Subject: Towed pressure washer with its own water

Hello,

We supply cleaning contractors who wash machinery, facades and yards. Many sites have a weak tap or none. We want a road trailer that carries a hot-water pressure washer, a water tank and two hose reels, one for the tap and one for the gun. We expect to sell 300 a year.

It should carry at least 650 L of water, and give 180 bar and 15 L/min at the gun, warmed by at least 40 °C at that flow. Fuel should last two hours. The tap hose should reach 25 m and the gun hose 35 m, and both must pull off to either side as well as straight back. The tank must fill unattended without overflowing. Where the tap is good, we want to wash straight from it.

Our customers' trucks may tow 1,600 kg. They have a 2 in (50.8 mm) ball, set 430 to 510 mm above the road, and a 12 V lead with a six-pin plug for lamps and electric brakes. Between 10 and 15% of the trailer's weight should rest on the ball, with the tank full or empty. One person must be able to unhitch it, raising the coupler at least 120 mm above its towing height.

To fit the contractors' lock-ups it may be at most 4.0 m long, 2.0 m wide and 1.8 m high. It lives outdoors, on salted roads and rough yards, and is always wet.

Each trailer should cost us no more than $9,000 to build. Our works does machining, plastics moulding, tube and sheet work, welding, pressing, painting and plating. We buy castings, forgings, trailer parts, engines, pumps and fittings from the usual trade suppliers.

Regards,
Product manager

The designer's answer:

**What has to be carried, and where it fits**

Water dominates. A stock 200 gal (757 L) tank clears the 650 L with room to spare, and its water alone weighs 7,430 N. My weight tally gives about 620 kg empty and 1,440 kg with water and fuel, inside the 1,600 kg. I take 3 g for rough yards and 0.5 g for cornering.

The height limit settles the frame. A bed above the wheels would need its underside at 715 mm (650 mm tyre plus 65 mm of travel), so its top would be at 795 mm. The tank's lid stands 1,087 mm above the frame, which makes 1,882 mm. So the frame sits between the wheels, with its top at 500 mm, and the lid ends at 1,587 mm.

The washer goes in front, the tank over the axle and the reels at the rear. Reels on top of the tank would reach 1,424 + 412 = 1,836 mm, again too high. The heater is 426 mm across. In a bay of its own it would stretch the trailer from 3,633 to 4,059 mm, so it lies on two hoops above the fuel tanks and the battery.

One axle or two? A second set of wheels, springs and brakes buys nothing here and works against the $9,000. A stock 1,588 kg axle with electric drum brakes takes the roughly 1,340 kg that falls on it; brim-full that is about 1,470 kg, to be weighed. Its 1,626 mm track gives 1,814 mm over the tyres, inside the 2.0 m.

**The ball load will not sit still**

The ball is 2,410 mm ahead of the axle. By my tally it carries about 104 kg full (7%) and 113 kg empty (18%). The tank's centre is 95 mm behind the axle and cannot come forward, because the washer stands there. To reach 10% full, the axle would have to go back about 75 mm. To come down to 15% empty, it would have to go forward about 90 mm. No position does both, so I leave it between them for now and report the miss. The layout must change: the tank has to come forward and heavy units of the washer go behind it, as far as a new weight tally shows. That costs a new frame and longer hoses, and it must still be checked that the units fit into the 367 mm left of the 4.0 m.

**Frame and running gear**

The rails and crossmembers are 80 x 40 x 3 mm box tube in S235. The rear crossmember takes 64% of the water, 2,377 N at each of two points 285 mm from the side rails. At 3 g that is 2.03 million Nmm, or about 160 MPa in the section through the vent hole, against a yield of 235. Brim-full it is about 186 MPa, and fatigue at the vent and the welds must still be worked out. A 40 x 40 x 3 tube would see well over 400 MPa. Stainless would outlast the salt, but the price rules it out for a frame, so the frame is powder-coated and I keep stainless mainly for the heater's shell and the reel arms.

Two three-leaf springs of 794 kg each hang from the side rails, the rear ends on shackles. The axle can rise 65 mm before it meets the rails. The fender's lip stands 71 mm above the tread, so it still clears there if both wheels rise together. If one rises alone, the axle tilts. The tread's outer edge then comes up 65 x 1,480 / 1,230 = 78 mm, but it also leans 325 x 65 / 1,230 = 17 mm inward, past the lip and under the fender's skin, which stands 95 mm above the tread. The gaps are small, so this is to be tested on a rough yard. Led straight under the crossmembers, the lamp cables would pass only 46 mm above the axle; so they rise between the crossmembers and pass about 100 mm above it.

The jack is a stock swivel unit on the left nose brace. With fuel but no water the ball load is highest, 104 + 757 x 95 / 2,410 = 134 kg. The jack then holds 134 x 2,410 / 1,739 = 186 kg, about 1,820 N, against a rating of 4,450 N. Its 150 mm of downward travel lifts the coupler about 208 mm from the level trailer. For towing it swings up through 90 degrees and a pin locks it.

A trailer that tears loose would roll on unbraked. So a lanyard to the truck pulls the pin of a breakaway switch on the tongue, and a 5 Ah battery behind it works the brakes. They draw about 6 A, which it should give for a quarter of an hour at least. The washer's starter battery keeps it charged.

**Water in, water out**

A welded steel tank would need lining against rust. I buy a one-piece polyethylene tank from a moulder's catalogue, which also spares us a large mould. It stands on two feet in four steel shoes, held by eight M10 bolts. The outlet is low in a foot, level with the barrel's floor, so the barrel nearly empties. A float valve shuts off the filling. A three-way valve sends tap water either to the tank or straight to the pump, and a shut-off valve lets the strainer be cleaned with the tank full.

**Pressure and heat**

The pump gives 207 bar and 18 L/min: 6.2 kW in the water, about 7.3 kW at its shaft. A 2 kW generator for the burner and controls asks for about 2.5 kW more, so I take a 12 kW engine. Pulleys of 85 and 200 mm bring 3,600 rpm down to the pump's 1,530. Pump and generator slide in slots to tension their belts.

A 70 kW oil burner heats 18 L/min by 70,000 / (0.3 x 4,186) = 56 °C if all its heat reaches the water. The coil is 41 m of 21.3 x 3 mm pipe in two layers, with 2.7 m² of surface. Its ends are plugged, so the gas must pass between the turns. The shell is thin stainless lined with ceramic fibre.

**Reels that follow the user**

A reel fixed facing backwards drags its hose round the frame's corner. So each reel stands on a bent arm that swings 90 degrees each way and locks at every 45 degrees with a sprung plunger. The arm is a 30 x 5.5 mm stainless tube and also carries the water, which saves a hose that would flex at every swing. At its threaded end 207 bar gives 60 MPa of hoop stress, against a yield of about 150 at 120 °C.

The gun hose may not bend tighter than 90 mm, so its drum is 180 mm across. Five layers of ten turns hold 41 m. The softer tap hose winds on 150 mm, and five layers of seven turns hold 30 m. The bushes are of PPS, because the shaft may carry water at up to 120 °C.

**Making 300 a year**

That volume pays for welding jigs but not for press tools. The frame is sawn and drilled stock tube, vented and MIG welded. The cage rings and skid hoops go through the tube bender, which asks for generous radii and straight ends. Brackets, fenders, tray, guards and heat shield are laser-cut and folded or rolled, with holes kept clear of bends. The heater's end caps are spun, the reel spindles turned, and the fuel tanks rotationally moulded with an even wall. Axle, wheels, springs, coupler, jack, tank, engine, pump, generator, burner, coil, valves and hoses are bought.

The frame and cage are welded and coated first. Then come the springs and axle, wheels, fenders, lamps, breakaway switch and jack. The tank gets its fittings, drawn in through its neck, and is lowered into the cage. The reels follow. The washer is built on its own skid, which goes on with four M10 bolts. The hoses come last, then a leak test.

**Check against the brief**

- Water, 650 L: met, 757 L at the float's shut-off; to be confirmed on the first filling. To the brim it holds about 882 L, which brings the trailer to some 1,565 kg.
- 180 bar and 15 L/min at the gun: 207 bar and 18 L/min at the pump. I expect to lose about 10 bar in hoses and fittings; to be tested.
- 40 °C rise: 56 °C less the flue loss; to be tested.
- Fuel for two hours: about 20 L of diesel, up to the filler's mouth, at 7 L/h gives over two and a half hours for the burner; to be tested, with the engine's petrol.
- Hoses: lengths met, 30 m and 40 m. Each pulls freely straight back and to its own side. Toward the far side the other reel stands in the way at 90 degrees, so the hose has to leave at 45 degrees and round it; to be tested. If it drags on that reel, a roller must go in there.
- Unattended filling and washing straight from the tap: provided for; to be tested, the filling with the baffle balls in the tank.
- Towed mass: about 1,440 kg, but brim-full only some 35 kg under the 1,600 kg; to be weighed that way, with the baffle balls in. If it is over, the tank needs an overflow.
- Ball and lead: met; the coupler's ball centre is at 445 mm with the trailer level, balls at 430 to 510 mm tilt it by 65 / 2,410 or 1.5 degrees at most, and the socket has six pins.
- Ball load of 10 to 15%: **missed**, 7% full and 18% empty, or 20% with fuel but no water. With the fuel tanks full, it lies in the band only with about 170 to 470 L aboard. The new layout must mend this; towing full then needs a stability test.
- Coupler lift, 120 mm: met. For the highest ball the jack needs 185 x 1,739 / 2,410 = 133 mm of downward travel. It has 150 mm, the rest for soft ground and for springs that stand higher unladen. That raises the coupler to about 653 mm, 143 mm above 510 mm; a jack with 110 mm would reach only 87 mm above it. One person can crank it: even if friction eats nine tenths of the work, the handle takes 1,820 x 3 / (2 x 3.14 x 180 x 0.1) = 48 N.
- Size: met as now laid out, 3.63 x 1.81 x 1.59 m against 4.0 x 2.0 x 1.8 m when parked, with the reels locked facing back and the jack down. With the jack swung up for towing, its crank can stand out up to 0.1 m further on the left, still inside 2.0 m overall.
- Salt and wet: the coating is to be tested.
- $9,000: not costed; bought parts and our own hours must be added up before release. The single axle, catalogue tank, stock running gear and coated mild steel serve it.

Weak spots, all open but the hoses' tight bends:

- A full gun reel of about 30 kg, 305 mm above the arm's collar, gives some 40 MPa for each g sideways. The arms want a road test.
- The cage's uprights have 3 mm walls. With 2 mm I estimate about 207 MPa at 3 g, which is close to yield; 3 mm gives 207 x 1,308 / 1,735 = 156 MPa, also to be tested.
- The tank has no baffles, so a part load will surge. Baffle balls must go in through the neck; how many, and how to keep the float free of them, is to be worked out.
- The fender's lip ends stand only 40 mm from the tread fore and aft; the axle's shift that way must be worked out.
- Two short pump hoses and the feed hose bend tightly, so they are of hose made for a 50 mm radius.
- The fuel tanks stand about 145 mm below the heater's shell. A sheet-steel heat shield hangs in between, 60 mm above the tanks; their temperature must still be measured.
- The diesel filler faces up toward that shield, with about 150 mm free before its mouth. It has to be filled from the right through a flexible spout; to be tested.
- The breakaway battery's charging lead crosses both fuel tanks and has no fuse at the starter battery. One must go in there.

Three changes are not yet in the model that follows: the new layout for the ball load, the baffle balls, and the charging lead's fuse. I won't release it until all three are in.

design.py (build123d, millimetres) builds the pieces and their assembly, and ends with product, the parts list, where each made piece names the folder of its shop programs. Its other words: bodies: what moves as one, the first standing still; joins: how the copies of a body hold; joints: a tree, each at 0 in the pose drawn; stops: copies that meet at the end of a range; couples: gears, screws, belts and cables; rolls: how it runs on the floor; cables: drawn only; order: each copy with the way it comes from, and how far; show: about six seconds of the product at work; along: threaded on before the wire is fixed; carries: the load of its use; yearly: how many are made in a year; spec: the ratings, loads, sizes and flows of such a product. Part 1 of 4:

FILE: design.py
"""Single-axle trailer with a hot-water pressure washer, a water tank and two hose reels."""
from math import asin, cos, degrees, hypot, radians, sin, sqrt, tan

from build123d import *


# Stock. x runs to the rear; the left side is -y.
SIDES = -1, 1
THIN, SHEET, PLATE, HEAVY, BAR = 1.5, 3, 5, 8, 10
RAIL_W, RAIL_H, RAIL_WALL = 40, 80, 3
RAIL = (RAIL_W, RAIL_H, RAIL_WALL)
CAGE, SKID, LIGHT_WALL, TUBE_BEND = 25, 30, 2, 75
PILOT, CLEAR, VENT = 3.7, 5.5, 4  # holes for 4.8 tapping screws
G38, G12, G34, G1, G112 = 16.66, 20.96, 26.44, 33.25, 47.8  # pipe threads, major diameters
P19, P14, P11 = 1.337, 1.814, 2.309  # their pitches
WATER_HOSE, PRESSURE_HOSE, LEAST_BEND = (25, 19), (17, 10), 90  # outside, bore; compact two-wire hose, EN 857 2SC DN10, and its least bend radius
HOSE_NUTS = {WATER_HOSE: (G34, P14, 32), PRESSURE_HOSE: (G38, P19, 22)}  # thread, pitch, flats
NIPPLE, HOSE_START, FERRULE_END = 12, 20, 45  # from a nipple's shoulder
CLIP_REACH, CLIP_BAND, HOSE_CLIP_X = 35, 2.5, {WATER_HOSE: (-260, -15, 230), PRESSURE_HOSE: (-930, -490, -50, 390)}

# Frame
HALF_W, FRONT, REAR, TOP = 625, -1330, 910, 500
MID, UNDER = TOP - RAIL_H / 2, TOP - RAIL_H
RAIL_Y, INNER_Y = HALF_W - RAIL_W / 2, HALF_W - RAIL_W
TONGUE, TONGUE_TIP = 80, -2270
NOSE = INNER_Y
NOSE_TIP = FRONT - NOSE
CROSS_X, TANK_BEARER_Y = (-355, 317), 300
BEARER_W, FRONT_BEARER_X, SLOT = 110, -1115, (50, 11)
PAD_X, PAD_Y = 90, 160
MESH_X, MESH_Y, STRAND, MESH_RIM, MESH_Z = 70, 38, 3, 6, UNDER + 5
POST_D, POST_H = 60, 220
BALL, BALL_X, BALL_Z, RIDGE = 50.8, -2430, 445, 108
LATCH, CLAMP, CAM, CLAMP_SWING = Vector(62, 0, 128), Vector(86, 0, 50), 18, 8  # pivots, from the ball's centre
CHAIN_X, CHAIN_Y, CHAIN_BAR_W, CHAIN_TURN, LINK, LINK_WIRE = -2025, 75, 40, 20, 34, 7
SOCKET_X, SOCKET_Y, SOCKET_SCREW = -1975, TONGUE / 2 + HEAVY, 26
BACKUP_X, BACKUP_SCREW = -1700, 75  # the breakaway battery; its switch sits opposite the socket

# Running gear
AXLE_X, AXLE_Z, AXLE_D, TRACK = -20, 325, 60, 1626
STUDS, STUD_CIRCLE, STUD_D, RIM_T = 5, 114.3, 12.7, 5  # 5 on 4.5 in, 1/2-20
LEAF_W, LEAF_T, EYE_X, EYE_RISE = 45, 8, 320, 58
EYE_PLAY, EYE_BOLT_D, EYE_HOLE, EYE_BUSH_D = 1, 14, 14.25, 18
EYE_STACK = LEAF_W + EYE_PLAY + 2 * HEAVY
EYE_SHOULDER = EYE_STACK + 0.5  # the nut seats on the bolt's shoulder, so that the shackle swings
SEAT_Z = AXLE_Z - AXLE_D / 2 - 12
EYE_Z, TIE_Z = SEAT_Z + EYE_RISE, SEAT_Z - 3 * LEAF_T - BAR
SHACKLE_X, SHACKLE_Z = AXLE_X + EYE_X - 30, UNDER - LEAF_W / 2
U_BOLT_X, U_BOLT_Y, CENTRE_BOLT = AXLE_D / 2 + 6, LEAF_W / 2 + 6.5, 14
FENDER_R, FENDER_W, FENDER_END, FENDER_LIP, FENDER_BOLT_R, FENDER_STRAP, FENDER_GAP = 385, 220, 3, 25, 417, 165, 10
FENDER_Z = AXLE_Z + 35  # the lip clears the tread until the axle meets the rails
FENDER_TAB = degrees(asin((MID - FENDER_Z) / FENDER_BOLT_R))
FENDER_BOLT_X = FENDER_BOLT_R * cos(radians(FENDER_TAB))
SPACER_W, SPACER_L, SPACER_X = 20, 170, 340
SPACER, SPACER_Y = (SPACER_W, RAIL_H, LIGHT_WALL), HALF_W + SPACER_W
LAMP_BOX, LAMP_DEEP, LAMP_X, LAMP_HOLE, LAMP_SCREW = 136, 50, 717, 114, 58  # 4 in lamp grommet
LAMP_CABLE_Z, GROMMET_HOLE = 52, 16

# Cage
CAGE_FRONT, TOP_REAR, LOW_REAR, LOW_Z, HIGH_Z = -512, 615, 786, 780, 1220
CAGE_Y = HALF_W - CAGE / 2
SIGN_X, SIGN_W, SIGN_INSET = sum(CROSS_X) / 2, 430, 15
SIGN_SCREW_X = SIGN_INSET - SIGN_W / 2, SIGN_W / 2 - SIGN_INSET
REEL_POST_X, REEL_POST_Y, REEL_BOLT_Z = LOW_REAR - CAGE / 2, 322, (685, 745)
DIAGONAL = REAR - RAIL_W - REEL_POST_X + INNER_Y - REEL_POST_Y
LOOP_Y, LOOP_W, LOOP_H, LOOP_D = (-500, -167, 167, 500), 80, 35, 6
DATA_Y, DATA_W, DATA_H = -420, 100, 115
LICENCE_W, LICENCE_H, LICENCE_HOLES, LICENCE_LAMP_Z = 210, 110, (177.8, 146), 30  # for 12 x 6 in and 7 x 4 in plates

# Jack: its own y points at the brace, z = 0 at the pivot
JACK_ALONG, JACK_OFF, JACK_PLATE, BRACKET_H = 350, 130, 120, 96
OUTER_D, INNER_D, JACK_WALL = 60, 50, 3
OUTER_Z, INNER_TOP, JACK_UP, JACK_DOWN = (-BRACKET_H / 2, 500), 240, 170, 150
SCREW_D, JACK_LEAD, SCREW_Z, NUT_H = 16, 3, (60, 470), 35  # the screw's thread
GEAR_TEETH, GEAR_MODULE, GEAR_BACK = 16, 2.5, 25
WEB_Y = JACK_OFF - HEAVY - 0.3
WEB_BACK = WEB_Y - HEAVY
INDEX_R, INDEX_D, INDEX_PULL, STOP_R, STOP_SLOT = 45, 10, 11, 28, 10.6
CRANK_Z, CRANK_D, CRANK_R, CRANK_OUT, GEAR_BOX = OUTER_Z[1] + 35, 14, 180, 70, (26, 30)
CASTER_D, CASTER_W, TRAIL, FORK_W, FORK_DROP = 140, 54, 62, 66, 110
FORK_TOP = CASTER_D / 2 + FORK_DROP - MID

# Tank
TANK_X, TANK_Z, TANK_A, TANK_B, TANK_Y = 75, 972, 505, 452, 560
TANK_CROWN, TANK_CORNER, TANK_EDGE, TANK_WALL = 1500, 150, 25, 7
TANK_FLOOR, FLOOR_CROWN = 407, 4000
FOOT_X, FOOT_W, FOOT_Z, SUMP_X, SUMP_D, SUMP_Z = 450, 180, TOP + PLATE, 130, 150, 510
SHOE_GAP, SHOE_LIP, SHOE_TAB_X, SHOE_HOLE = 8, 30, 360, 20  # gap and holes take 1% of the moulding's size
INSERT_X, INSERT_Y, INSERT_D, INSERT_TAP = 190, 55, 30, 26
INSERTS = [(a * INSERT_X, s * TANK_BEARER_Y + b * INSERT_Y) for s in SIDES for a in SIDES for b in SIDES]
NECK_D, NECK_Z, RING_D, RING_H, LID_D, LID_THREAD, LID_PITCH, LID_WALL = 322, 1485, 255, 57, 244, 220, 8, 4
NECK_BORE, NECK_BLEND, FILL_X, FILL_Z, OUTLET_Z = 215, 12, 90, 1310, 570
PORTS = {"fill": (G34, 36), "outlet": (G1, 45), "drain": (G112, 60)}  # thread inside, body
GASKET, GASKET_FITTED = 3, 2.4
PORT_IN, PORT_FLATS = TANK_WALL + GASKET_FITTED + 8, 14
PORT_OUT, FLOAT_STEM, FLOAT_D, FLOAT_DROP, FLOAT_SWING = 22, 254, 110, 48, 40
VALVE = Vector(-505, -617, 745)

# Reels: a reel's own z points outboard along its axle
REEL_X, REEL_Y, REEL_Z, PIVOT_X = 937, 411, 1178, 866
DISC_D, DISC_T, REEL_RIM, DRUM_L, DRUM_WALL = 396, 3, 8, 178, 2
DRUM_D, HOSE_LAYERS = {WATER_HOSE: 150, PRESSURE_HOSE: 2 * LEAST_BEND}, 5  # for 30 m and 40 m of hose
PIPE, PIPE_WALL = 30, 5.5  # the arm carries the reel and its water
HUB_D, HUB_BOLT_R, SPINDLE_D, BUSH_D, BUSH_FLANGE = 160, 60, 25, 28, 2
HUB_Z = DRUM_L / 2 + DISC_T
SHOULDER_Z = HUB_Z + SHEET + BUSH_FLANGE
BOSS_D, BOSS_L, ARM_Z, ARM_BEND = 42, 50, 947, 50
ARM_Y = REEL_Y + SHOULDER_Z + BOSS_L / 2
BRACKET_W, BRACKET_Z, SLEEVE_D, SLEEVE_H, INDEX_PLATE_D, COLLAR_D = 70, 815, 48, 42, 96, 78
ARM_LOW, ARM_COLLAR_Z = BRACKET_Z - BAR - 1, BRACKET_Z + SLEEVE_H + HEAVY  # the union's hexagon under the bracket keeps the arm from lifting
ARM_STOP_R, ARM_SWING, ARM_STEP = SLEEVE_D / 2 + 3.5, 90, 45
PLUNGER_R, PLUNGER_THREAD, PLUNGER_PIN, PLUNGER_PULL, INDEX_HOLE = 38, 10, 6, 7, 6.5  # a sprung plunger locks the arm at each step
GRIP_R, GRIP_D, GRIP_L, WHIP_R, WHIP_SLOTS = 155, 20, 86, 118, (255, 190)
GUIDE_X, GUIDE_W, GUIDE_TOP, GUIDE_LOW, GUIDE_D, STAY_D = 216, 130, 1300, 1065, 12, 20
GUSSET, GUSSET_AT = (70, 80, 6), (88, 20)  # under the arm: along it from the pivot, and to the rear
DRAG_H, TIE_ROD_L = 5, 210

# Washer
SKID_X, SKID_HALF, BASE_Z, LOW_RAIL_Z, HOOP_Z, HOOP_BEND = -1010, 490, 710, 1055, 1310, 90
EDGE = SKID_HALF - SKID / 2
RUNNER_FLAT, RUNNER_SLOPE, LEG_X, SKID_BOLT_X = 372, 60, 220, 260
HOOP_Y, DECK_Z, DECK_BOLT_X = (SKID / 2, EDGE), BASE_Z + SHEET, (-307, 250)
DECK_BEARER_Y = -295, -150  # beside the units' bolts; the deck is welded to both
HEATER_Y, HEATER_Z, HEATER_R, HEATER_L, WRAP_SCREW_X = sum(HOOP_Y) / 2, HOOP_Z + THIN, 213, 820, (-351, -117, 117, 351)
CAP_X, CAP_LIP, FLUE_X, BULKHEAD_X, BURNER_D, BURNER_BOLT_R = -420, 25, -327, 210, 102, 76
FLUE_PITCH, FLUE_SLOT, FLUE_SPANS = 16, 11, (26, 38, 45, 48, 48, 45, 38, 26)  # degrees round the shell
COIL_PIPE, COIL_WALL, COIL_R, COIL_PITCH, COIL_TURNS = 21.3, 3, (141, 163), 24, 21.5  # two layers of 1/2 in pipe, 41 m
COIL_X, COIL_TAIL, COIL_OUT = -370, 215, hypot(COIL_R[1], COIL_PITCH / 4) + COIL_PIPE / 2
COIL_RAIL_X, COIL_RAIL_Y, COIL_LUG, KEEPER_X = (-358, 178), 90, (12, 18), (-230, 120)
LINER_T, PAD_T, PLUG_FLANGE, PLUG_L = 25, 24, 13, 58
LINER_X = CAP_X + THIN + PAD_T, BULKHEAD_X - THIN - PAD_T
PANEL_LOW = 992
PANEL_SCREWS = [(x, HOOP_Z - SKID / 2) for x in (-380, 0, 380)] + [(x, 1115) for x in (-EDGE, EDGE)]
NOZZLES = [(305, 1055 + 60 * k) for k in range(4)]
BOX_X, BOX_Z, BOX_W, BOX_H, BOX_DEEP, BOX_LID, BOX_SCREW_X = 405, 1195, 160, 100, 69.5, 43, 40
BOX_FACE, BOX_LID_SCREW, SWITCHES, DIAL = 73, 40, ((-38, -22), (-38, 0)), (52, 0)
GLANDS, BOX_EARTH, LID_EARTH = [(x, -28) for x in (-54, -24, 6, 36)], (-62, 25), (5, 25)
ENGINE, PUMP, GENERATOR = Vector(-990, 0, 850), Vector(-665, 0, 828), Vector(-1300, 0, 825)
FEET = {"Engine": ((-85, 85), (-340, -200)), "Pump": ((-45, 35), (-330, -180)), "Generator": ((-60, 60), (-350, -260))}
SHAFT_D, SMALL_PULLEY, LARGE_PULLEY, BELT_Y, BELT_W = 25, 85, 200, (-91, -76, -61), 13
PULLEY_HUB_Y, SET_SCREW_Y, TAKE_UP = -113, -107, (20, 10)  # pump and generator slide so far toward the engine and away from it
GUARD_X, GUARD_Y, GUARD_H, GUARD_DEEP, GUARD_SCREW_X = (-1420, -543), -36, 250, 81, (-1380, -600)
UNLOADER, PUMP_HEAD_X, SUCTION_Y = Vector(-658, -400, DECK_Z), -585, -395
FUEL_L, FUEL_W, FUEL_H, FUEL_WALL, FUEL_LEDGE, FUEL_X = 300, 417, 240, 4, (24, 26), (-1299, -880)
FUEL_SHOULDER, FUEL_POCKET, FILLER = 200, 200, Vector(-FUEL_L / 2 + 42, -90, 175)
CLIP_X, CLIP_W, CLIP_T = FUEL_L / 2 + FUEL_LEDGE[0] + 15, 40, 2
BATTERY_X, BATTERY, STRAP_Y = -610, (110, 195, 180), 118
TRAY_W, TRAY_HOLE, TRAY_HOLE_D = HOOP_Y[1] - HOOP_Y[0] - SKID, (-1090, HEATER_Y - COIL_R[1]), 34
SHIELD_W, SHIELD_DROP, SHIELD_RIM, SHIELD_SCREW_Y = 410, 42, 15, 150

X, Y, Z, CUT = Vector(1, 0, 0), Vector(0, 1, 0), Vector(0, 0, 1), Mode.SUBTRACT
JACK_IN, JACK_SIDE = Vector(1, 1).normalized(), Vector(1, -1).normalized()


# ---------------------------------------------------------------- features and stock forms
def at(point, way=Z, x=None):
    return Plane(point, x_dir=x, z_dir=way).location


def polar(r, angle):
    return r * cos(radians(angle)), r * sin(radians(angle))


def rod(start, way, length, d, mode=Mode.ADD):
    add(Solid.make_cylinder(d / 2, length, Plane(start, z_dir=way)), mode=mode)


def block(xs, ys, zs, r=0, mode=Mode.ADD):
    box = Solid.make_box(xs[1] - xs[0], ys[1] - ys[0], zs[1] - zs[0], Plane((xs[0], ys[0], zs[0])))
    add(box.fillet(r, box.edges()) if r else box, mode=mode)


def hexagon(start, way, length, flats):
    with BuildPart() as p:
        with BuildSketch(Plane(start, z_dir=way)):
            RegularPolygon(flats / 2, 6, major_radius=False)
        extrude(amount=length)
    add(p.part)


def turned(*profile):
    """A ring or round piece about z, from its (radius, z) corners."""
    with BuildPart() as p:
        with BuildSketch(Plane.XZ):
            Polygon(*profile, align=None)
        revolve()
    return p.part


def ring(outside, bore, height):
    return turned((bore / 2, 0), (outside / 2, 0), (outside / 2, height), (bore / 2, height))


def rounded(plane, corners):
    """A face on the plane, from its corners (x, y, radius)."""
    with BuildSketch(plane) as s:
        Polygon(*[c[:2] for c in corners], align=None)
        for x, y, r in corners:
            fillet(s.vertices().sort_by_distance((x, y, 0))[0], r)
    return s.sketch.face()


def box_section(w, h, wall):
    with BuildSketch() as s:
        RectangleRounded(w, h, wall + 1)
        RectangleRounded(w - 2 * wall, h - 2 * wall, 1, mode=CUT)
    return s.face()


def round_section(d, bore=0):
    return Face(Wire.make_circle(d / 2), [Wire.make_circle(bore / 2)] if bore else [])


def box_tube(w, h, wall, length, start=0, end=0, vent=True):
    """Box tube along +x, mitred at start and end, with a vent underneath."""
    with BuildPart() as p:
        extrude(Plane.YZ.offset(-w) * box_section(w, h, wall), length + 2 * w, dir=X)
        with BuildSketch():
            a, b = (w * tan(radians(m)) for m in (start, end))
            Polygon((-a, -w), (length - b, -w), (length + b, w), (a, w), align=None)
        extrude(amount=h, both=True, mode=Mode.INTERSECT)
        if vent:
            rod((length / 4, 0, -h / 2), Z, wall + 1, VENT, CUT)
    return p.part


def bolt_hole(point, way, across, d, access):
    """A bolt's hole in one wall of a tube, and the spanner's in the other, so that the tube isn't crushed."""
    rod(point, way, across / 2, d, CUT)
    rod(Vector(point) + way * across / 2, way, across / 2, access, CUT)


def bent(path, section):
    """Tube or rod through the corners of path = (corners, bend radius)."""
    corners, radius = path
    a, b, c = map(Vector, corners[:3])
    with BuildPart() as p:
        with BuildLine() as line:
            FilletPolyline(*corners, radius=radius)
        sweep(Plane(a, x_dir=(b - a).cross(c - b), z_dir=b - a) * section, line.wire())
    return p.part


def folded(corners, t, width, r=None, plane=Plane.XZ):
    """Sheet folded along the corners of its middle line, centred on the plane."""
    with BuildPart() as p:
        with BuildSketch(plane):
            with BuildLine():
                FilletPolyline(*corners, radius=(r or t) + t / 2)
            trace(line_width=t)
        extrude(amount=width / 2, both=True)
    return p.part


def plate(w, h, t, r=0, holes=()):
    """Flat plate on z = 0 with holes (x, y, d)."""
    with BuildPart() as p:
        with BuildSketch():
            RectangleRounded(w, h, r) if r else Rectangle(w, h)
            for x, y, d in holes:
                with Locations((x, y)):
                    Circle(d / 2, mode=CUT)
        extrude(amount=t)
    return p.part


def pan(w, h, deep, lip=0):
    """Thin sheet on z = 0 with four walls folded up; two of them may end in a return lip."""
    x, y, z = (w - THIN) / 2, (h - THIN) / 2, THIN / 2
    wall = [(y - lip, deep - z), (y, deep - z)] if lip else [(y, deep)]
    with BuildPart() as p:
        add(folded([(-x, deep), (-x, z), (x, z), (x, deep)], THIN, h - 4 * THIN - 2))
        add(folded([*wall, (y, z), (-y, z), *[(-a, b) for a, b in wall[::-1]]], THIN, w - 4 * THIN - 2, plane=Plane.YZ))
    return p.part


def mesh(*corners):
    """Flattened expanded metal with its edging, inside an outline."""
    with BuildSketch() as outline:
        Polygon(*corners, align=None)
    field, box = Face(outline.wire().offset_2d(-MESH_RIM)), outline.sketch.bounding_box()
    shrink = 1 - STRAND * hypot(1 / MESH_X, 1 / MESH_Y)
    a, b = shrink * MESH_X / 2, shrink * MESH_Y / 2
    centres = [(box.min.X + i * MESH_X / 2, box.min.Y + j * MESH_Y / 2) for i in range(int(2 * box.size.X / MESH_X) + 2)
               for j in range(i % 2, int(2 * box.size.Y / MESH_Y) + 2, 2)]
    diamonds = [Face(Wire.make_polygon([(x - a, y), (x, y - b), (x + a, y), (x, y + b)])) for x, y in centres]
    holes = [f.outer_wire() for f in field.cut(field.cut(*diamonds)).faces() if f.area > 0.3 * a * b]
    return Solid.extrude(Face(outline.wire(), holes), Z * SHEET)


# ---------------------------------------------------------------- frame
def make_side_rail():
    with BuildPart() as p:
        add(box_tube(*RAIL, REAR - RAIL_W / 2 - FRONT, end=-45))
        for size, up in ((WATER_HOSE, Z), (PRESSURE_HOSE, -Z)):  # the right rail is turned over
            for x in HOSE_CLIP_X[size]:
                rod(X * (x - FRONT) + up * RAIL_H / 2, -up, RAIL_WALL, 5, CUT)
    return p.part


def make_rear_member():
    return box_tube(*RAIL, 2 * RAIL_Y, 45, -45)


def make_crossmember():
    return box_tube(*RAIL, 2 * INNER_Y)


def make_front_member():
    return box_tube(*RAIL, INNER_Y - TONGUE / 2)


def make_tongue():
    with BuildPart() as p:
        add(box_tube(TONGUE, RAIL_H, RAIL_WALL, SKID_X + SKID_BOLT_X - BEARER_W / 2 - TONGUE_TIP))
        for s in SIDES:  # breakaway switch and battery
            rod((SOCKET_X - TONGUE_TIP, -TONGUE / 2, s * SOCKET_SCREW), Y, RAIL_WALL, 5, CUT)
            rod((BACKUP_X + s * BACKUP_SCREW - TONGUE_TIP, 0, RAIL_H / 2), -Z, RAIL_WALL, 5, CUT)
    return p.part


def make_socket_pad():
    return plate(28, 2 * SOCKET_SCREW + 16, HEAVY, 3, [(0, s * SOCKET_SCREW, 5) for s in SIDES])


def make_nose_brace():
    with BuildPart() as p:
        add(box_tube(*RAIL, NOSE * sqrt(2) - RAIL_W, 45, -45, vent=False))
        bolt_hole((JACK_ALONG - RAIL_W / 2, -RAIL_W / 2, 0), Y, RAIL_W, 17, 36)
    return p.part


def make_tank_bearer():
    return box_tube(*RAIL, CROSS_X[1] - CROSS_X[0] - RAIL_W)


def make_outrigger():
    """Carries a rear shoe behind the crossmember."""
    return box_tube(RAIL_W, RAIL_W, RAIL_WALL, TANK_X + FOOT_X - CROSS_X[1] - RAIL_W / 2)

def make_tank_shoe():
    """Carries one end of a tank's foot and fences it in; two bolts hold the foot down."""
    x, y, z, top = FOOT_X + SHOE_GAP + PLATE / 2, FOOT_W / 2 + SHOE_GAP + PLATE / 2, PLATE / 2, PLATE + SHOE_LIP
    with BuildPart() as p:
        add(folded([(1, z), (x, z), (x, top)], PLATE, FOOT_W - 14))
        add(Pos(X * SHOE_TAB_X) * folded([(-y, top), (-y, z), (y, z), (y, top)], PLATE, 60, plane=Plane.YZ))
        for s in SIDES:
            rod((INSERT_X, s * INSERT_Y, 0), Z, PLATE, SHOE_HOLE, CUT)
    return p.part


def make_rear_diagonal():
    return box_tube(RAIL_W, RAIL_W, RAIL_WALL, DIAGONAL * sqrt(2), -45, 45)


def bearer(length, slots):
    x, z = (BEARER_W - SHEET) / 2, -SHEET / 2
    with BuildPart() as p:
        add(folded([(-x, -RAIL_H), (-x, z), (x, z), (x, -RAIL_H)], SHEET, length))
        with BuildSketch():
            with Locations(*[(0, y) for y in slots]):
                SlotOverall(*SLOT, rotation=90)
        extrude(amount=-SHEET, mode=CUT)
    return p.part


def make_front_bearer():
    return bearer(INNER_Y - TONGUE / 2, [0])


def make_rear_bearer():
    return bearer(2 * INNER_Y, [s * y for s in SIDES for y in (100, 330, EDGE)])


def make_skid_pad():
    with BuildPart() as p:
        with BuildSketch():
            Rectangle(PAD_X, PAD_Y, align=(Align.MIN, Align.MIN))
            with Locations((SKID_X - SKID_BOLT_X - FRONT - RAIL_W, INNER_Y - EDGE)):
                SlotOverall(*SLOT, rotation=90, mode=CUT)
        extrude(amount=PLATE / 2, both=True)
    return p.part


def make_nose_mesh():
    side = NOSE - RAIL_W * sqrt(2)
    return mesh((0, 0), (-side, 0), (0, -side))

def make_rear_mesh():
    length = REAR - 1.5 * RAIL_W - CROSS_X[1]
    return mesh((0, -INNER_Y), (length, -INNER_Y), (length, INNER_Y), (0, INNER_Y))


def make_wand_post():
    return ring(POST_D, POST_D - 2 * RAIL_WALL, POST_H)


def make_chain_bar():
    return plate(CHAIN_BAR_W, 2 * CHAIN_Y + CHAIN_BAR_W, BAR, 3, [(0, s * CHAIN_Y, 11) for s in SIDES])


HANGER_W, HANGER_Y, HANGER_DROP = 60, (EYE_STACK - HEAVY) / 2, UNDER - EYE_Z
HANGER = [(0, s * HANGER_Y, z) for s in SIDES for z in (-HEAVY / 2, -HANGER_DROP - 22)[::s]], 2 * HEAVY


def make_front_hanger():
    with BuildPart() as p:
        add(bent(HANGER, Face.make_rect(HANGER_W, HEAVY)))
        rod((0, -50, -HANGER_DROP), Y, 100, EYE_HOLE, CUT)
    return p.part


def make_rear_hanger():
    with BuildPart() as p:
        add(Pos(-HANGER_W / 2, 0, 0) * box_tube(LEAF_W, LEAF_W, 4, HANGER_W, vent=False))
        rod((0, -LEAF_W / 2, 0), Y, LEAF_W, EYE_BUSH_D, CUT)
    return p.part


def make_shackle_link():
    span = hypot(AXLE_X + EYE_X - SHACKLE_X, SHACKLE_Z - EYE_Z)
    with BuildPart() as p:
        with BuildSketch():
            SlotCenterPoint((span / 2, 0), (span, 0), 38)
            with Locations((0, 0), (span, 0)):
                Circle(EYE_HOLE / 2, mode=CUT)
        extrude(amount=HEAVY / 2, both=True)
    return p.part


U_BOLT = [(-U_BOLT_X, 0, TIE_Z - AXLE_Z - 20), (-U_BOLT_X, 0, U_BOLT_X), (U_BOLT_X, 0, U_BOLT_X), (U_BOLT_X, 0, TIE_Z - AXLE_Z - 20)], U_BOLT_X


def make_u_bolt():
    return bent(U_BOLT, round_section(12))


def make_tie_plate():
    return plate(110, 102, BAR, 8, [(a * U_BOLT_X, b * U_BOLT_Y, 13) for a in SIDES for b in SIDES] + [(0, 0, CENTRE_BOLT + 0.4)])


def make_fender_spacer():
    with BuildPart() as p:
        add(Pos(-SPACER_L / 2, 0, 0) * box_tube(*SPACER, SPACER_L, vent=False))
        rod((FENDER_BOLT_X - SPACER_X, -SPACER_W / 2, 0), Y, LIGHT_WALL, 11, CUT)
    return p.part


def fender_arc(inside, outside, width):
    with BuildPart() as p:
        with BuildSketch():
            with BuildLine():
                CenterArc((0, 0), (inside + outside) / 2, FENDER_END, 180 - 2 * FENDER_END)
            trace(line_width=outside - inside)
        extrude(amount=width)
    return p.part


def make_fender():
    return fender_arc(FENDER_R, FENDER_R + THIN, FENDER_W)


def make_fender_lip():
    return fender_arc(FENDER_R + THIN - FENDER_LIP, FENDER_R + THIN, THIN)


def make_fender_bracket():
    bolt = FENDER_BOLT_R - FENDER_R - THIN
    with BuildPart() as p:
        add(folded([(bolt + 18, PLATE / 2), (PLATE / 2, PLATE / 2), (PLATE / 2, FENDER_STRAP)], PLATE, 40))
        rod((bolt, 0, 0), Z, PLATE, 11, CUT)
    return p.part


LAMP_SCREWS = [(a * LAMP_SCREW, b * (LAMP_SCREW + 1)) for a in SIDES for b in SIDES]


def make_lamp_box():
    with BuildPart() as p:
        add(pan(LAMP_BOX, LAMP_BOX, LAMP_DEEP, lip=15))
        rod((0, 0, 0), Z, THIN, LAMP_HOLE, CUT)
        for x, y in LAMP_SCREWS:
            rod((x, y, LAMP_DEEP), -Z, THIN, PILOT, CUT)
        for s in SIDES:
            rod((LAMP_BOX / 2, s * LAMP_CABLE_Z, LAMP_DEEP / 2), -X, THIN, GROMMET_HOLE, CUT)
    return p.part


def make_lamp_cover():
    return plate(LAMP_BOX, LAMP_BOX, THIN, 2, [(x, y, CLEAR) for x, y in LAMP_SCREWS])


# ---------------------------------------------------------------- cage
CAGE_TUBE = CAGE, CAGE, LIGHT_WALL
POST_TUBE = CAGE, CAGE, RAIL_WALL
TOP_RAIL, LOW_RAIL = [([(front, 0, 0), (front, -CAGE_Y, 0), (rear, -CAGE_Y, 0), (rear, 0, 0)], TUBE_BEND)
                      for front in [CAGE_FRONT + CAGE / 2] for rear in (TOP_REAR - CAGE / 2, LOW_REAR - CAGE / 2)]


def make_top_rail():
    with BuildPart() as p:
        add(bent(TOP_RAIL, box_section(*CAGE_TUBE)))
        rod((SIGN_X, CAGE / 2 - CAGE_Y, 0), -Y, LIGHT_WALL, VENT, CUT)
    return p.part


def make_low_rail():
    with BuildPart() as p:
        add(bent(LOW_RAIL, box_section(*CAGE_TUBE)))
        for x in SIGN_SCREW_X:
            rod((SIGN_X + x, -HALF_W, 0), Y, LIGHT_WALL, PILOT, CUT)
    return p.part


def make_low_upright():
    return box_tube(*POST_TUBE, LOW_Z - TOP)


def make_high_upright():
    return box_tube(*POST_TUBE, HIGH_Z - LOW_Z - CAGE)


def make_cage_tie():
    return box_tube(*CAGE_TUBE, 2 * (HALF_W - CAGE))


def make_reel_post():
    with BuildPart() as p:
        add(box_tube(*POST_TUBE, LOW_Z - TOP, vent=False))
        for z in REEL_BOLT_Z:
            rod((z - TOP, 0, -CAGE / 2), Z, CAGE, 9, CUT)
    return p.part


def make_sign_strip():
    return plate(CROSS_X[1] - CROSS_X[0] - CAGE, CAGE, LIGHT_WALL, 0, [(x, 0, PILOT) for x in SIGN_SCREW_X])


SIGN_SCREWS = [(x, s * (HIGH_Z - LOW_Z - CAGE) / 2) for x in SIGN_SCREW_X for s in SIDES]


def make_sign_plate():
    return plate(SIGN_W, HIGH_Z - LOW_Z, THIN, 2, [(x, z, CLEAR) for x, z in SIGN_SCREWS])


LOOP = [(0, -LOOP_W / 2, 0), (0, -LOOP_W / 2, LOOP_H), (0, LOOP_W / 2, LOOP_H), (0, LOOP_W / 2, 0)], 22


def make_lashing_loop():
    return bent(LOOP, round_section(LOOP_D))


def make_data_plate():
    return plate(DATA_W, DATA_H, SHEET, 2)


def make_licence_bracket():
    return plate(LICENCE_W, LICENCE_H, SHEET, 2, [(0, LICENCE_LAMP_Z, 20)] + [(s * pitch / 2, -40, 7) for s in SIDES for pitch in LICENCE_HOLES])


def make_valve_tab():
    with BuildPart() as p:
        with BuildSketch():
            SlotCenterPoint((15, 0), (30, 0), 40)
            Circle(4.5, mode=CUT)
        extrude(amount=-PLATE)
    return p.part


# ---------------------------------------------------------------- jack
def make_jack_plate():
    index = [(*polar(INDEX_R, 90 * k), INDEX_D + 1) for k in range(4)]
    return plate(JACK_PLATE, JACK_PLATE, HEAVY, 8, [(0, 0, 16), (*polar(STOP_R, 225), 6), *index])


def make_jack_tube():
    """The bought jack's outer tube, with its swivel bracket and gear head."""
    w, h, (box_r, box_w), room = JACK_PLATE / 2, BRACKET_H / 2, GEAR_BOX, GEAR_BACK + 0.1
    with BuildPart() as head:
        add(Pos(Z * -35) * turned((0, 0), (35, 0), (35, 6), (31, 10), (0, 10)))
        rod(Y * -box_w, Y, 2 * box_w, 2 * box_r)
        block((-box_r, box_r), (-box_w, box_w), (-30, 0))
        rod(Y * -6, Y, 24, 2 * box_r + 10)
        rod(Y * -box_w, Y, 2 * box_w - 2, CRANK_D + 0.4, CUT)
        rod(Y * -room, Y, 2 * room, 2 * box_r - 5, CUT)
        block((2.5 - box_r, box_r - 2.5), (-room, room), (-room, 0), mode=CUT)
    with BuildPart() as p:
        with BuildSketch():
            Polygon((-w, WEB_Y), (-w, 60), (-OUTER_D / 2, -8), (OUTER_D / 2, -8), (w, 60), (w, WEB_Y), align=None)
        extrude(amount=h, both=True)
        fillet(p.edges().filter_by(Axis.X).group_by(Axis.Y)[-1], 10)
        block((-w, w), (-10, WEB_BACK), (6 - h, h - 6), mode=CUT)
        block((-w + 4, w - 4), (0, PLATE), (-14, 14))
        rod(Z * OUTER_Z[0], Z, OUTER_Z[1] - OUTER_Z[0], OUTER_D)
        rod(Z * OUTER_Z[0], Z, OUTER_Z[1] - OUTER_Z[0] - 20, INNER_D + 0.6, CUT)
        add(Pos(Z * CRANK_Z) * Rot(0, 0, 45) * head.part)
        rod(Z * SCREW_Z[1], Z, CRANK_Z - SCREW_Z[1], SCREW_D + 0.4, CUT)
        for s in SIDES:
            rod((s * INDEX_R, 0, 0), Y, WEB_Y, INDEX_D + 0.8, CUT)
        with BuildSketch(Plane.XZ.offset(-WEB_Y)):
            Circle(8.3)
            SlotArc(Edge.make_circle(STOP_R, start_angle=225, end_angle=315), STOP_SLOT)  # swing stop
        extrude(amount=HEAVY, mode=CUT)
    return p.part


def make_lock_pin():
    """A U handle, whose sprung legs stand in the jack plate."""
    half = [(INDEX_R, JACK_OFF, 0), (INDEX_R, -25, 0), (20, -90, 0)]
    with BuildPart() as p:
        add(bent(([*[(-x, y, z) for x, y, z in half], *half[::-1]], 25), round_section(INDEX_D)))
        for s in SIDES:
            rod((s * INDEX_R, WEB_BACK, 0), -Y, 60, 16)
    return p.part


def mitre_gear(phase):
    """Its cone's apex is the origin."""
    r = GEAR_TEETH * GEAR_MODULE / 2
    heel = [Vector(r + h / sqrt(2), s * w, h / sqrt(2) - r) for s in SIDES for h, w in ((-3.4, 2.1), (0, 1.75), (2.2, 0.7))[::s]]
    tooth = Solid.make_loft([Wire.make_polygon([v * size for v in heel]) for size in (1, 0.72)], ruled=True)
    with BuildPart() as p:
        add(turned((0, -GEAR_BACK), (14, -GEAR_BACK), (14, -22.8), (17.4, -22.8), (18, -22.1), (12.6, -15.5), (0, -15.5)))
        with PolarLocations(0, GEAR_TEETH, phase):
            add(tooth)
    return p.part


def make_jack_screw():
    """With its gear, and the collar that carries the load."""
    with BuildPart() as p:
        rod(Z * SCREW_Z[0], Z, CRANK_Z - GEAR_BACK - SCREW_Z[0], SCREW_D)
        rod(Z * SCREW_Z[1], Z, 10, 30)
        add(Pos(Z * CRANK_Z) * mitre_gear(0))
    return p.part


def make_jack_crank():
    with BuildPart() as p:
        add(at((0, 0, 0), Y, Z) * mitre_gear(180 / GEAR_TEETH))
        add(bent(([(0, GEAR_BOX[1] - 2.1, 0), (0, -CRANK_OUT, 0), (0, -CRANK_OUT, -CRANK_R), (0, -CRANK_OUT - 40, -CRANK_R)], 25), round_section(CRANK_D)))
        add(at((0, -CRANK_OUT - 28, -CRANK_R), -Y) * turned((0, 0), (10, 0), (12, 50), (10, 68), (0, 70)))
    return p.part


def make_jack_leg():
    """Stands on the fork, which swivels on its spigot; its head is the screw's nut."""
    r, top = INNER_D / 2, INNER_TOP - FORK_TOP
    return turned((0, -14), (15, -14), (15, -HEAVY - 0.4), (10, -HEAVY - 0.4), (10, 0), (r, 0), (r, top), (SCREW_D / 2, top), (SCREW_D / 2, top - NUT_H),
                  (r - JACK_WALL, top - NUT_H), (r - JACK_WALL, 15), (0, 15))


def make_caster_fork():
    w, nose = FORK_W / 2, 34
    with BuildPart() as p:
        with BuildSketch(Plane.YZ) as side:
            Polygon((nose, 0), (-TRAIL + 30, 0), (-TRAIL - 32, -14), (-TRAIL - 18, -FORK_DROP - 20), (-TRAIL + 12, -FORK_DROP - 20), (nose, -20), align=None)
            fillet(side.vertices().group_by(Axis.Y)[0], 15)
        extrude(amount=w, both=True)
        with BuildSketch():
            with Locations((0, nose - 100)):
                RectangleRounded(FORK_W, 200, w - 1)
        extrude(amount=-2 * FORK_DROP, mode=Mode.INTERSECT)
        with BuildSketch(Plane.YZ):
            Polygon((20, -HEAVY), (-TRAIL + 30, -HEAVY), (-TRAIL - 40, -24), (-TRAIL - 40, -2 * FORK_DROP), (20, -2 * FORK_DROP), align=None)
        extrude(amount=w - PLATE, both=True, mode=CUT)
        rod((0, 0, 0), -Z, HEAVY, 20.6, CUT)
        rod((-w, -TRAIL, -FORK_DROP), X, FORK_W, 16)
        for s in SIDES:
            hexagon((s * w, -TRAIL, -FORK_DROP), s * X, 8, 18)
    return p.part


# ---------------------------------------------------------------- tanks
def tank_body(inset=0):
    """The water tank's outside about its middle, or its inside."""
    with BuildPart() as p:
        with BuildSketch(Plane.XZ) as barrel:
            Rectangle(3 * TANK_A, 3 * TANK_B)
            for way, half, crown in ((X, TANK_A, TANK_CROWN), (-X, TANK_A, TANK_CROWN), (Y, TANK_B, TANK_CROWN), (-Y, TANK_FLOOR, FLOOR_CROWN)):
                with Locations(way * (half - crown)):
                    Circle(crown - inset, mode=Mode.INTERSECT)
            fillet([v for v in barrel.vertices() if min(abs(v.X), abs(v.Y)) > 1], TANK_CORNER - inset)
        extrude(amount=TANK_Y - inset, both=True)
        rims = p.edges().group_by(Axis.Y)[0] + p.edges().group_by(Axis.Y)[-1]
        chamfer(rims, TANK_EDGE / 2) if inset else fillet(rims, TANK_EDGE)  # the blends are left off inside and underneath
        plain = p.part
        add(at(Z * (NECK_Z - TANK_Z - inset), -Z, Y) * pin(NECK_D - 2 * inset, 200))
        if not inset:
            fillet(new_edges(plain, combined=p.part), NECK_BLEND)
        for s in SIDES:
            add(Pos(0, s * TANK_BEARER_Y, FOOT_Z - TANK_Z + inset) * plate(2 * (FOOT_X - inset), FOOT_W - 2 * inset, 300, 55 - inset))
        rod((SUMP_X, 0, SUMP_Z - TANK_Z + inset), Z, 200, SUMP_D - 2 * inset)
    return p.part


PORT_AT = {"fill": ((FILL_X, -TANK_Y, FILL_Z), -Y), "outlet": ((TANK_X - FOOT_X, -TANK_BEARER_Y, OUTLET_Z), -X), "drain": ((TANK_X + SUMP_X, 0, SUMP_Z), -Z)}
TANK_THREADS = [(x, y, FOOT_Z - TANK_Z) for x, y in INSERTS]


def make_tank():
    """A catalogue tank, moulded in one piece."""
    with BuildPart() as p:
        add(tank_body())
        add(tank_body(TANK_WALL), mode=CUT)
        rod((0, 0, NECK_Z - TANK_Z), -Z, 20, NECK_BORE, CUT)
        for port, (point, out) in PORT_AT.items():
            rod(Vector(point) - (TANK_X, 0, TANK_Z), -out, 20, PORTS[port][1] + 1, CUT)
        for insert in TANK_THREADS:  # moulded-in inserts
            rod(insert, Z, INSERT_TAP + 4, INSERT_D)
            rod(insert, Z, INSERT_TAP, 10, CUT)
    return p.part


def make_neck_ring():
    r = RING_D / 2
    return turned((LID_THREAD / 2, 0), (r, 0), (r, RING_H - 3), (r - 3, RING_H), (LID_THREAD / 2 + 1.5, RING_H), (LID_THREAD / 2, RING_H - 1.5))


def lid_body(inset):
    """The lid's crown with its grip rib and vent dome, inset by so much."""
    r = LID_D / 2 - inset
    with BuildPart() as p:
        with BuildSketch(Plane.XZ):
            Polygon((inset - 104, 0), (104 - inset, 0), (103 - inset, 22 - inset), (78, 37 - inset), (-78, 37 - inset), (inset - 103, 22 - inset), align=None)
        extrude(amount=20, both=True)
        with BuildSketch(Plane.YZ):
            Trapezoid(24 - 2 * inset, 40, 87, align=(Align.CENTER, Align.MIN))
        extrude(amount=r, both=True, mode=Mode.INTERSECT)
        add(turned((0, 0), (r, 0), (r - 0.7, 16 - inset), (40, 25 - inset), (0, 25 - inset)))
        add(turned((0, 0), (29 - inset, 0), (27 - inset, 41 - inset), (12, 45 - inset), (0, 45 - inset)))
    return p.part


LID_SKIRT = 26


def make_lid():
    r = LID_THREAD / 2
    with BuildPart() as p:
        add(lid_body(0))
        add(lid_body(LID_WALL), mode=CUT)
        add(turned((r - 22, -LID_SKIRT), (r, -LID_SKIRT), (r, 14), (r - 22, 14)))  # the threaded skirt and the ribs behind it are drawn as one
        add(Pos(0, 14, 30) * Solid.make_cone(5.3, 5, 16), mode=CUT)  # vent
    return p.part


FILLER_WAY = Vector(-1, 0, 1).normalized()


def fuel_body():
    x, (ledge, ledge_h) = FUEL_L / 2, FUEL_LEDGE
    with BuildPart() as p:
        with BuildSketch(Plane.XZ) as side:
            Polygon((-x - ledge, 0), (x + ledge, 0), (x + ledge, ledge_h), (x, ledge_h), (x, FUEL_H), (FUEL_H - FUEL_SHOULDER - x, FUEL_H), (-x, FUEL_SHOULDER),
                    (-x, ledge_h), (-x - ledge, ledge_h), align=None)
            fillet([v for v in side.vertices() if v.Y > 100], 25)
            fillet([v for v in side.vertices() if v.Y < 100], 7)
        extrude(amount=FUEL_W / 2, both=True)
        fillet(p.edges().group_by(Axis.Y)[0] + p.edges().group_by(Axis.Y)[-1], 6)
        pocket = Solid.make_box(FUEL_POCKET, 400, 100)
        add(at(FILLER, FILLER_WAY, Y) * Pos(-FUEL_POCKET / 2, -200) * pocket.fillet(10, pocket.edges()), mode=CUT)
    return p.part


FUEL_TAP = Vector(FUEL_L / 2 - 50, -150, FUEL_H)


def make_fuel_tank():
    with BuildPart() as p:
        add(fuel_body())
        add(p.part.solid().offset_3d(None, -FUEL_WALL), mode=CUT)
        rod(FILLER, -FILLER_WAY, 10, 50, CUT)
        rod(FUEL_TAP, -Z, 10, 14, CUT)
    return p.part


# ---------------------------------------------------------------- reels
HUB_BOLTS = [polar(HUB_BOLT_R, 60 + 120 * k) for k in range(3)]
HUB_HOLES = [(x, y, 6.6) for x, y in HUB_BOLTS]


def disc(d, t, holes):
    with BuildPart() as p:
        with BuildSketch():
            Circle(d / 2)
            for x, y, size in holes:
                with Locations((x, y)):
                    Circle(size / 2, mode=CUT)
        extrude(amount=t)
    return p.part


def make_outer_disc():
    return disc(DISC_D, DISC_T, [(0, 0, BUSH_D + 2), *HUB_HOLES])

def inner_disc(slot):
    with BuildPart() as p:
        add(disc(DISC_D, DISC_T, [(0, 0, BUSH_D + 2), (GRIP_R, 0, 9), *HUB_HOLES]))
        with BuildSketch():
            SlotArc(Edge.make_circle(WHIP_R, start_angle=slot - 38, end_angle=slot + 38), 32)
        extrude(amount=DISC_T, mode=CUT)
    return p.part


def make_inlet_disc():
    return inner_disc(WHIP_SLOTS[0])


def make_pressure_disc():
    return inner_disc(WHIP_SLOTS[1])


def make_disc_rim():
    with BuildPart() as p:
        Torus((DISC_D + REEL_RIM) / 2, REEL_RIM / 2, major_angle=359.8)
    return p.part


def drum(size):
    return ring(DRUM_D[size], DRUM_D[size] - 2 * DRUM_WALL, DRUM_L)


def make_drum():
    return drum(WATER_HOSE)


def make_pressure_drum():
    return drum(PRESSURE_HOSE)


def make_hub_plate():
    return disc(HUB_D, SHEET, [(0, 0, BUSH_D), *HUB_HOLES])


SPINDLE_END, SPINDLE_BORE, SPINDLE_TAP, ARM_SOCKET, ARM_SOCKET_D = -SHOULDER_Z - DRAG_H, 15.25, 16, 10, PIPE + 0.3

def make_spindle():
    r, top, boss = SPINDLE_D / 2 - 0.075, SHOULDER_Z + BOSS_L, BOSS_D / 2
    with BuildPart() as p:
        add(turned((G38 / 2, SPINDLE_END), (r - 0.5, SPINDLE_END), (r, SPINDLE_END + 0.5), (r, SHOULDER_Z), (boss, SHOULDER_Z), (boss, top - 2), (boss - 2, top), (G38 / 2, top),
                   (G38 / 2, top - SPINDLE_TAP), (SPINDLE_BORE / 2, top - SPINDLE_TAP), (SPINDLE_BORE / 2, SPINDLE_END + SPINDLE_TAP), (G38 / 2, SPINDLE_END + SPINDLE_TAP)))
        add(at((0, 0, SHOULDER_Z + BOSS_L / 2), -Y) * turned((0, ARM_SOCKET - 0.3 * ARM_SOCKET_D), (ARM_SOCKET_D / 2, ARM_SOCKET), (ARM_SOCKET_D / 2, boss), (0, boss)), mode=CUT)
    return p.part


ARM_REACH, ARM_TAP = hypot(REEL_X - PIVOT_X, ARM_Y - REEL_POST_Y), 18
ARM = [(0, 0, 0), (0, 0, ARM_Z - ARM_LOW), (ARM_REACH, 0, ARM_Z - ARM_LOW), (ARM_REACH, 0, REEL_Z - ARM_SOCKET - ARM_LOW)], ARM_BEND


def make_reel_arm():
    with BuildPart() as p:
        add(bent(ARM, round_section(PIPE, PIPE - 2 * PIPE_WALL)))
        rod((0, 0, 0), Z, ARM_TAP, G12, CUT)
    return p.part


def make_arm_collar():
    with BuildPart() as p:
        with BuildSketch():
            Circle(COLLAR_D / 2)
            SlotCenterPoint((-PLUNGER_R / 2, 0), (0, 0), 3 * PLUNGER_THREAD)
            Circle(PIPE / 2 + 0.15, mode=CUT)
            with Locations((-PLUNGER_R, 0)):
                Circle(PLUNGER_THREAD / 2, mode=CUT)
            SlotArc(Edge.make_circle(ARM_STOP_R, start_angle=-ARM_SWING, end_angle=ARM_SWING), STOP_SLOT, mode=CUT)  # swing stop
        extrude(amount=HEAVY)
    return p.part


def make_index_plate():
    steps = [(*polar(PLUNGER_R, 180 + a), INDEX_HOLE) for a in range(-ARM_SWING, ARM_SWING + 1, ARM_STEP)]
    return disc(INDEX_PLATE_D, HEAVY, [(0, 0, PIPE + 1), (ARM_STOP_R, 0, 6), *steps])


def make_index_plunger():
    with BuildPart() as p:
        rod(Z * 0.5, Z, HEAVY, PLUNGER_THREAD)
        hexagon(Z * HEAVY, Z, 20, 13)
        rod((0, 0, 0), Z, HEAVY + 20, PLUNGER_PIN + 0.1, CUT)
    return p.part


def make_index_knob():
    """The knob with its pin, which stands in the index plate."""
    r, z = PLUNGER_PIN / 2, HEAVY + 20
    return turned((0, 1 - PLUNGER_PULL), (r - 0.5, 1 - PLUNGER_PULL), (r, 1.5 - PLUNGER_PULL), (r, z), (7, z), (7, z + 8), (12.5, z + 13), (12.5, z + 17), (9, z + 20), (0, z + 20))


def make_arm_sleeve():
    return ring(SLEEVE_D, PIPE + 0.6, SLEEVE_H)


def make_reel_bracket():
    reach = PIVOT_X - LOW_REAR
    with BuildPart() as p:
        add(folded([(BAR / 2, REEL_BOLT_Z[0] - 20 - BRACKET_Z), (BAR / 2, -BAR / 2), (reach + 30, -BAR / 2)], BAR, BRACKET_W, r=12))
        rod((reach, 0, 0), -Z, BAR, PIPE + 1, CUT)
        for z in REEL_BOLT_Z:
            rod((0, 0, z - BRACKET_Z), X, BAR, 9, CUT)
    return p.part


def make_reel_grip():
    return turned((4.25, 0), (GRIP_D / 2 - 1, 0), (GRIP_D / 2, 1), (GRIP_D / 2, GRIP_L - 2), (GRIP_D / 2 - 2, GRIP_L), (4.25, GRIP_L))


GUIDE_H = GUIDE_TOP - GUIDE_LOW
HOSE_GUIDE = [(0, -STAY_D / 2, 0), (0, -GUIDE_W / 2, 0), (0, -GUIDE_W / 2, GUIDE_H), (0, GUIDE_W / 2, GUIDE_H), (0, GUIDE_W / 2, 0), (0, STAY_D / 2, 0)], 18
GUSSET_Z = ARM_Z - PIPE / 2 - GUSSET[2]
STAY_Z = GUSSET_Z - STAY_D / 2
GUIDE_STAY = [(PIVOT_X + 10 - REEL_X - GUIDE_X, 0, 0), (0, 0, 0), (0, 0, GUIDE_LOW + GUIDE_D / 2 - STAY_Z)], 40


def make_hose_guide():
    return bent(HOSE_GUIDE, round_section(GUIDE_D))


def make_stay_gusset():
    """Is welded along the arm, and the stay along it."""
    return plate(*GUSSET, 5)


def make_guide_stay():
    return bent(GUIDE_STAY, round_section(STAY_D))


# ---------------------------------------------------------------- washer
SKID_TUBE = SKID, SKID, LIGHT_WALL
RUNNER_RISE = BASE_Z - SKID - TOP - SKID / 2
RUNNER_TIP = RUNNER_FLAT + (RUNNER_RISE + 10) / tan(radians(RUNNER_SLOPE))
RUNNER = [(-RUNNER_TIP, 0, RUNNER_RISE + 10), (-RUNNER_FLAT, 0, 0), (RUNNER_FLAT, 0, 0), (RUNNER_TIP, 0, RUNNER_RISE + 10)], TUBE_BEND
HOOP = [(-EDGE, 0, 0), (-EDGE, 0, HOOP_Z - SKID / 2 - BASE_Z), (EDGE, 0, HOOP_Z - SKID / 2 - BASE_Z), (EDGE, 0, 0)], HOOP_BEND
CORNER_RAIL = [(0, -EDGE, 0), (0, -EDGE, LOW_RAIL_Z - SKID / 2 - BASE_Z), (0, 0, LOW_RAIL_Z - SKID / 2 - BASE_Z)], HOOP_BEND
UNITS = {"Engine": ENGINE, "Pump": PUMP, "Generator": GENERATOR}
UNIT_BOLTS = {name: [(UNITS[name].X + x, y) for x in xs for y in ys] for name, (xs, ys) in FEET.items()}
UNLOADER_BOLTS = [(UNLOADER.X, UNLOADER.Y + s * 22) for s in SIDES]
DECK_BOLTS = [(SKID_X + x, y) for y in (-EDGE, HOOP_Y[0]) for x in DECK_BOLT_X]
CLIP_SCREWS = [(x + s * CLIP_X, HEATER_Y) for x in FUEL_X for s in SIDES]
STRAP_SCREWS = [(BATTERY_X, HEATER_Y + s * STRAP_Y) for s in SIDES]
GUARD_SCREWS, GUARD_PLATE_SCREWS = ([(x, y) for x in GUARD_SCREW_X] for y in (GUARD_Y + 14, GUARD_Y - GUARD_DEEP - 14))
TRAY_SCREWS = CLIP_SCREWS + STRAP_SCREWS
DECK_SCREWS = GUARD_SCREWS + TRAY_SCREWS + GUARD_PLATE_SCREWS


def make_runner():
    with BuildPart() as p:
        add(bent(RUNNER, box_section(*SKID_TUBE)))
        split(bisect_by=Plane.XY.offset(RUNNER_RISE), keep=Keep.BOTTOM)
        for s in SIDES:
            bolt_hole((s * SKID_BOLT_X, 0, -SKID / 2), Z, SKID, 11, 23)
    return p.part


def make_skid_leg():
    return box_tube(*SKID_TUBE, BASE_Z - TOP - 2 * SKID)


def make_base_rail():
    with BuildPart() as p:
        add(box_tube(*SKID_TUBE, 2 * (SKID_HALF - SKID), vent=False))
        for x in DECK_BOLT_X:
            bolt_hole((x + SKID_HALF - SKID, 0, SKID / 2), -Z, SKID, 9, 20)
    return p.part


def make_deck_bearer():
    return box_tube(*SKID_TUBE, 2 * (SKID_HALF - SKID))


def make_end_rail():
    with BuildPart() as p:
        add(box_tube(*SKID_TUBE, 2 * SKID_HALF, vent=False))
        rod((SKID_HALF + HEATER_Y, SKID_X - EDGE - CLIP_SCREWS[0][0], SKID / 2), -Z, SKID, 15, CUT)  # clears a clip's nut and its socket
    return p.part


def make_hoop():
    with BuildPart() as p:
        add(bent(HOOP, box_section(*SKID_TUBE)))
        for x in WRAP_SCREW_X:
            rod((x, 0, HOOP_Z - BASE_Z), -Z, LIGHT_WALL, PILOT, CUT)
        for x, z in PANEL_SCREWS:
            rod((x, -SKID / 2, z - BASE_Z), Y, LIGHT_WALL, PILOT, CUT)
    return p.part


def make_corner_rail():
    with BuildPart() as p:
        add(bent(CORNER_RAIL, box_section(*SKID_TUBE)))
        rod((0, -100, LOW_RAIL_Z - SKID - BASE_Z), Z, LIGHT_WALL, VENT, CUT)
    return p.part


def make_hoop_tie():
    length = HOOP_Y[1] - HOOP_Y[0] - SKID
    with BuildPart() as p:
        add(box_tube(*SKID_TUBE, length))
        for s in SIDES:
            rod((length / 2 + s * SHIELD_SCREW_Y, 0, SKID / 2), -Z, LIGHT_WALL, PILOT, CUT)
    return p.part


DECK_Y = (SKID - SKID_HALF) / 2


def take_up(x, y, d, mode=CUT):
    """A slot in which a unit at x slides to tension its belt."""
    with Locations((x + (TAKE_UP[0] - TAKE_UP[1]) / 2 * (1 if x < ENGINE.X else -1), y)):
        SlotCenterToCenter(sum(TAKE_UP), d, mode=mode)
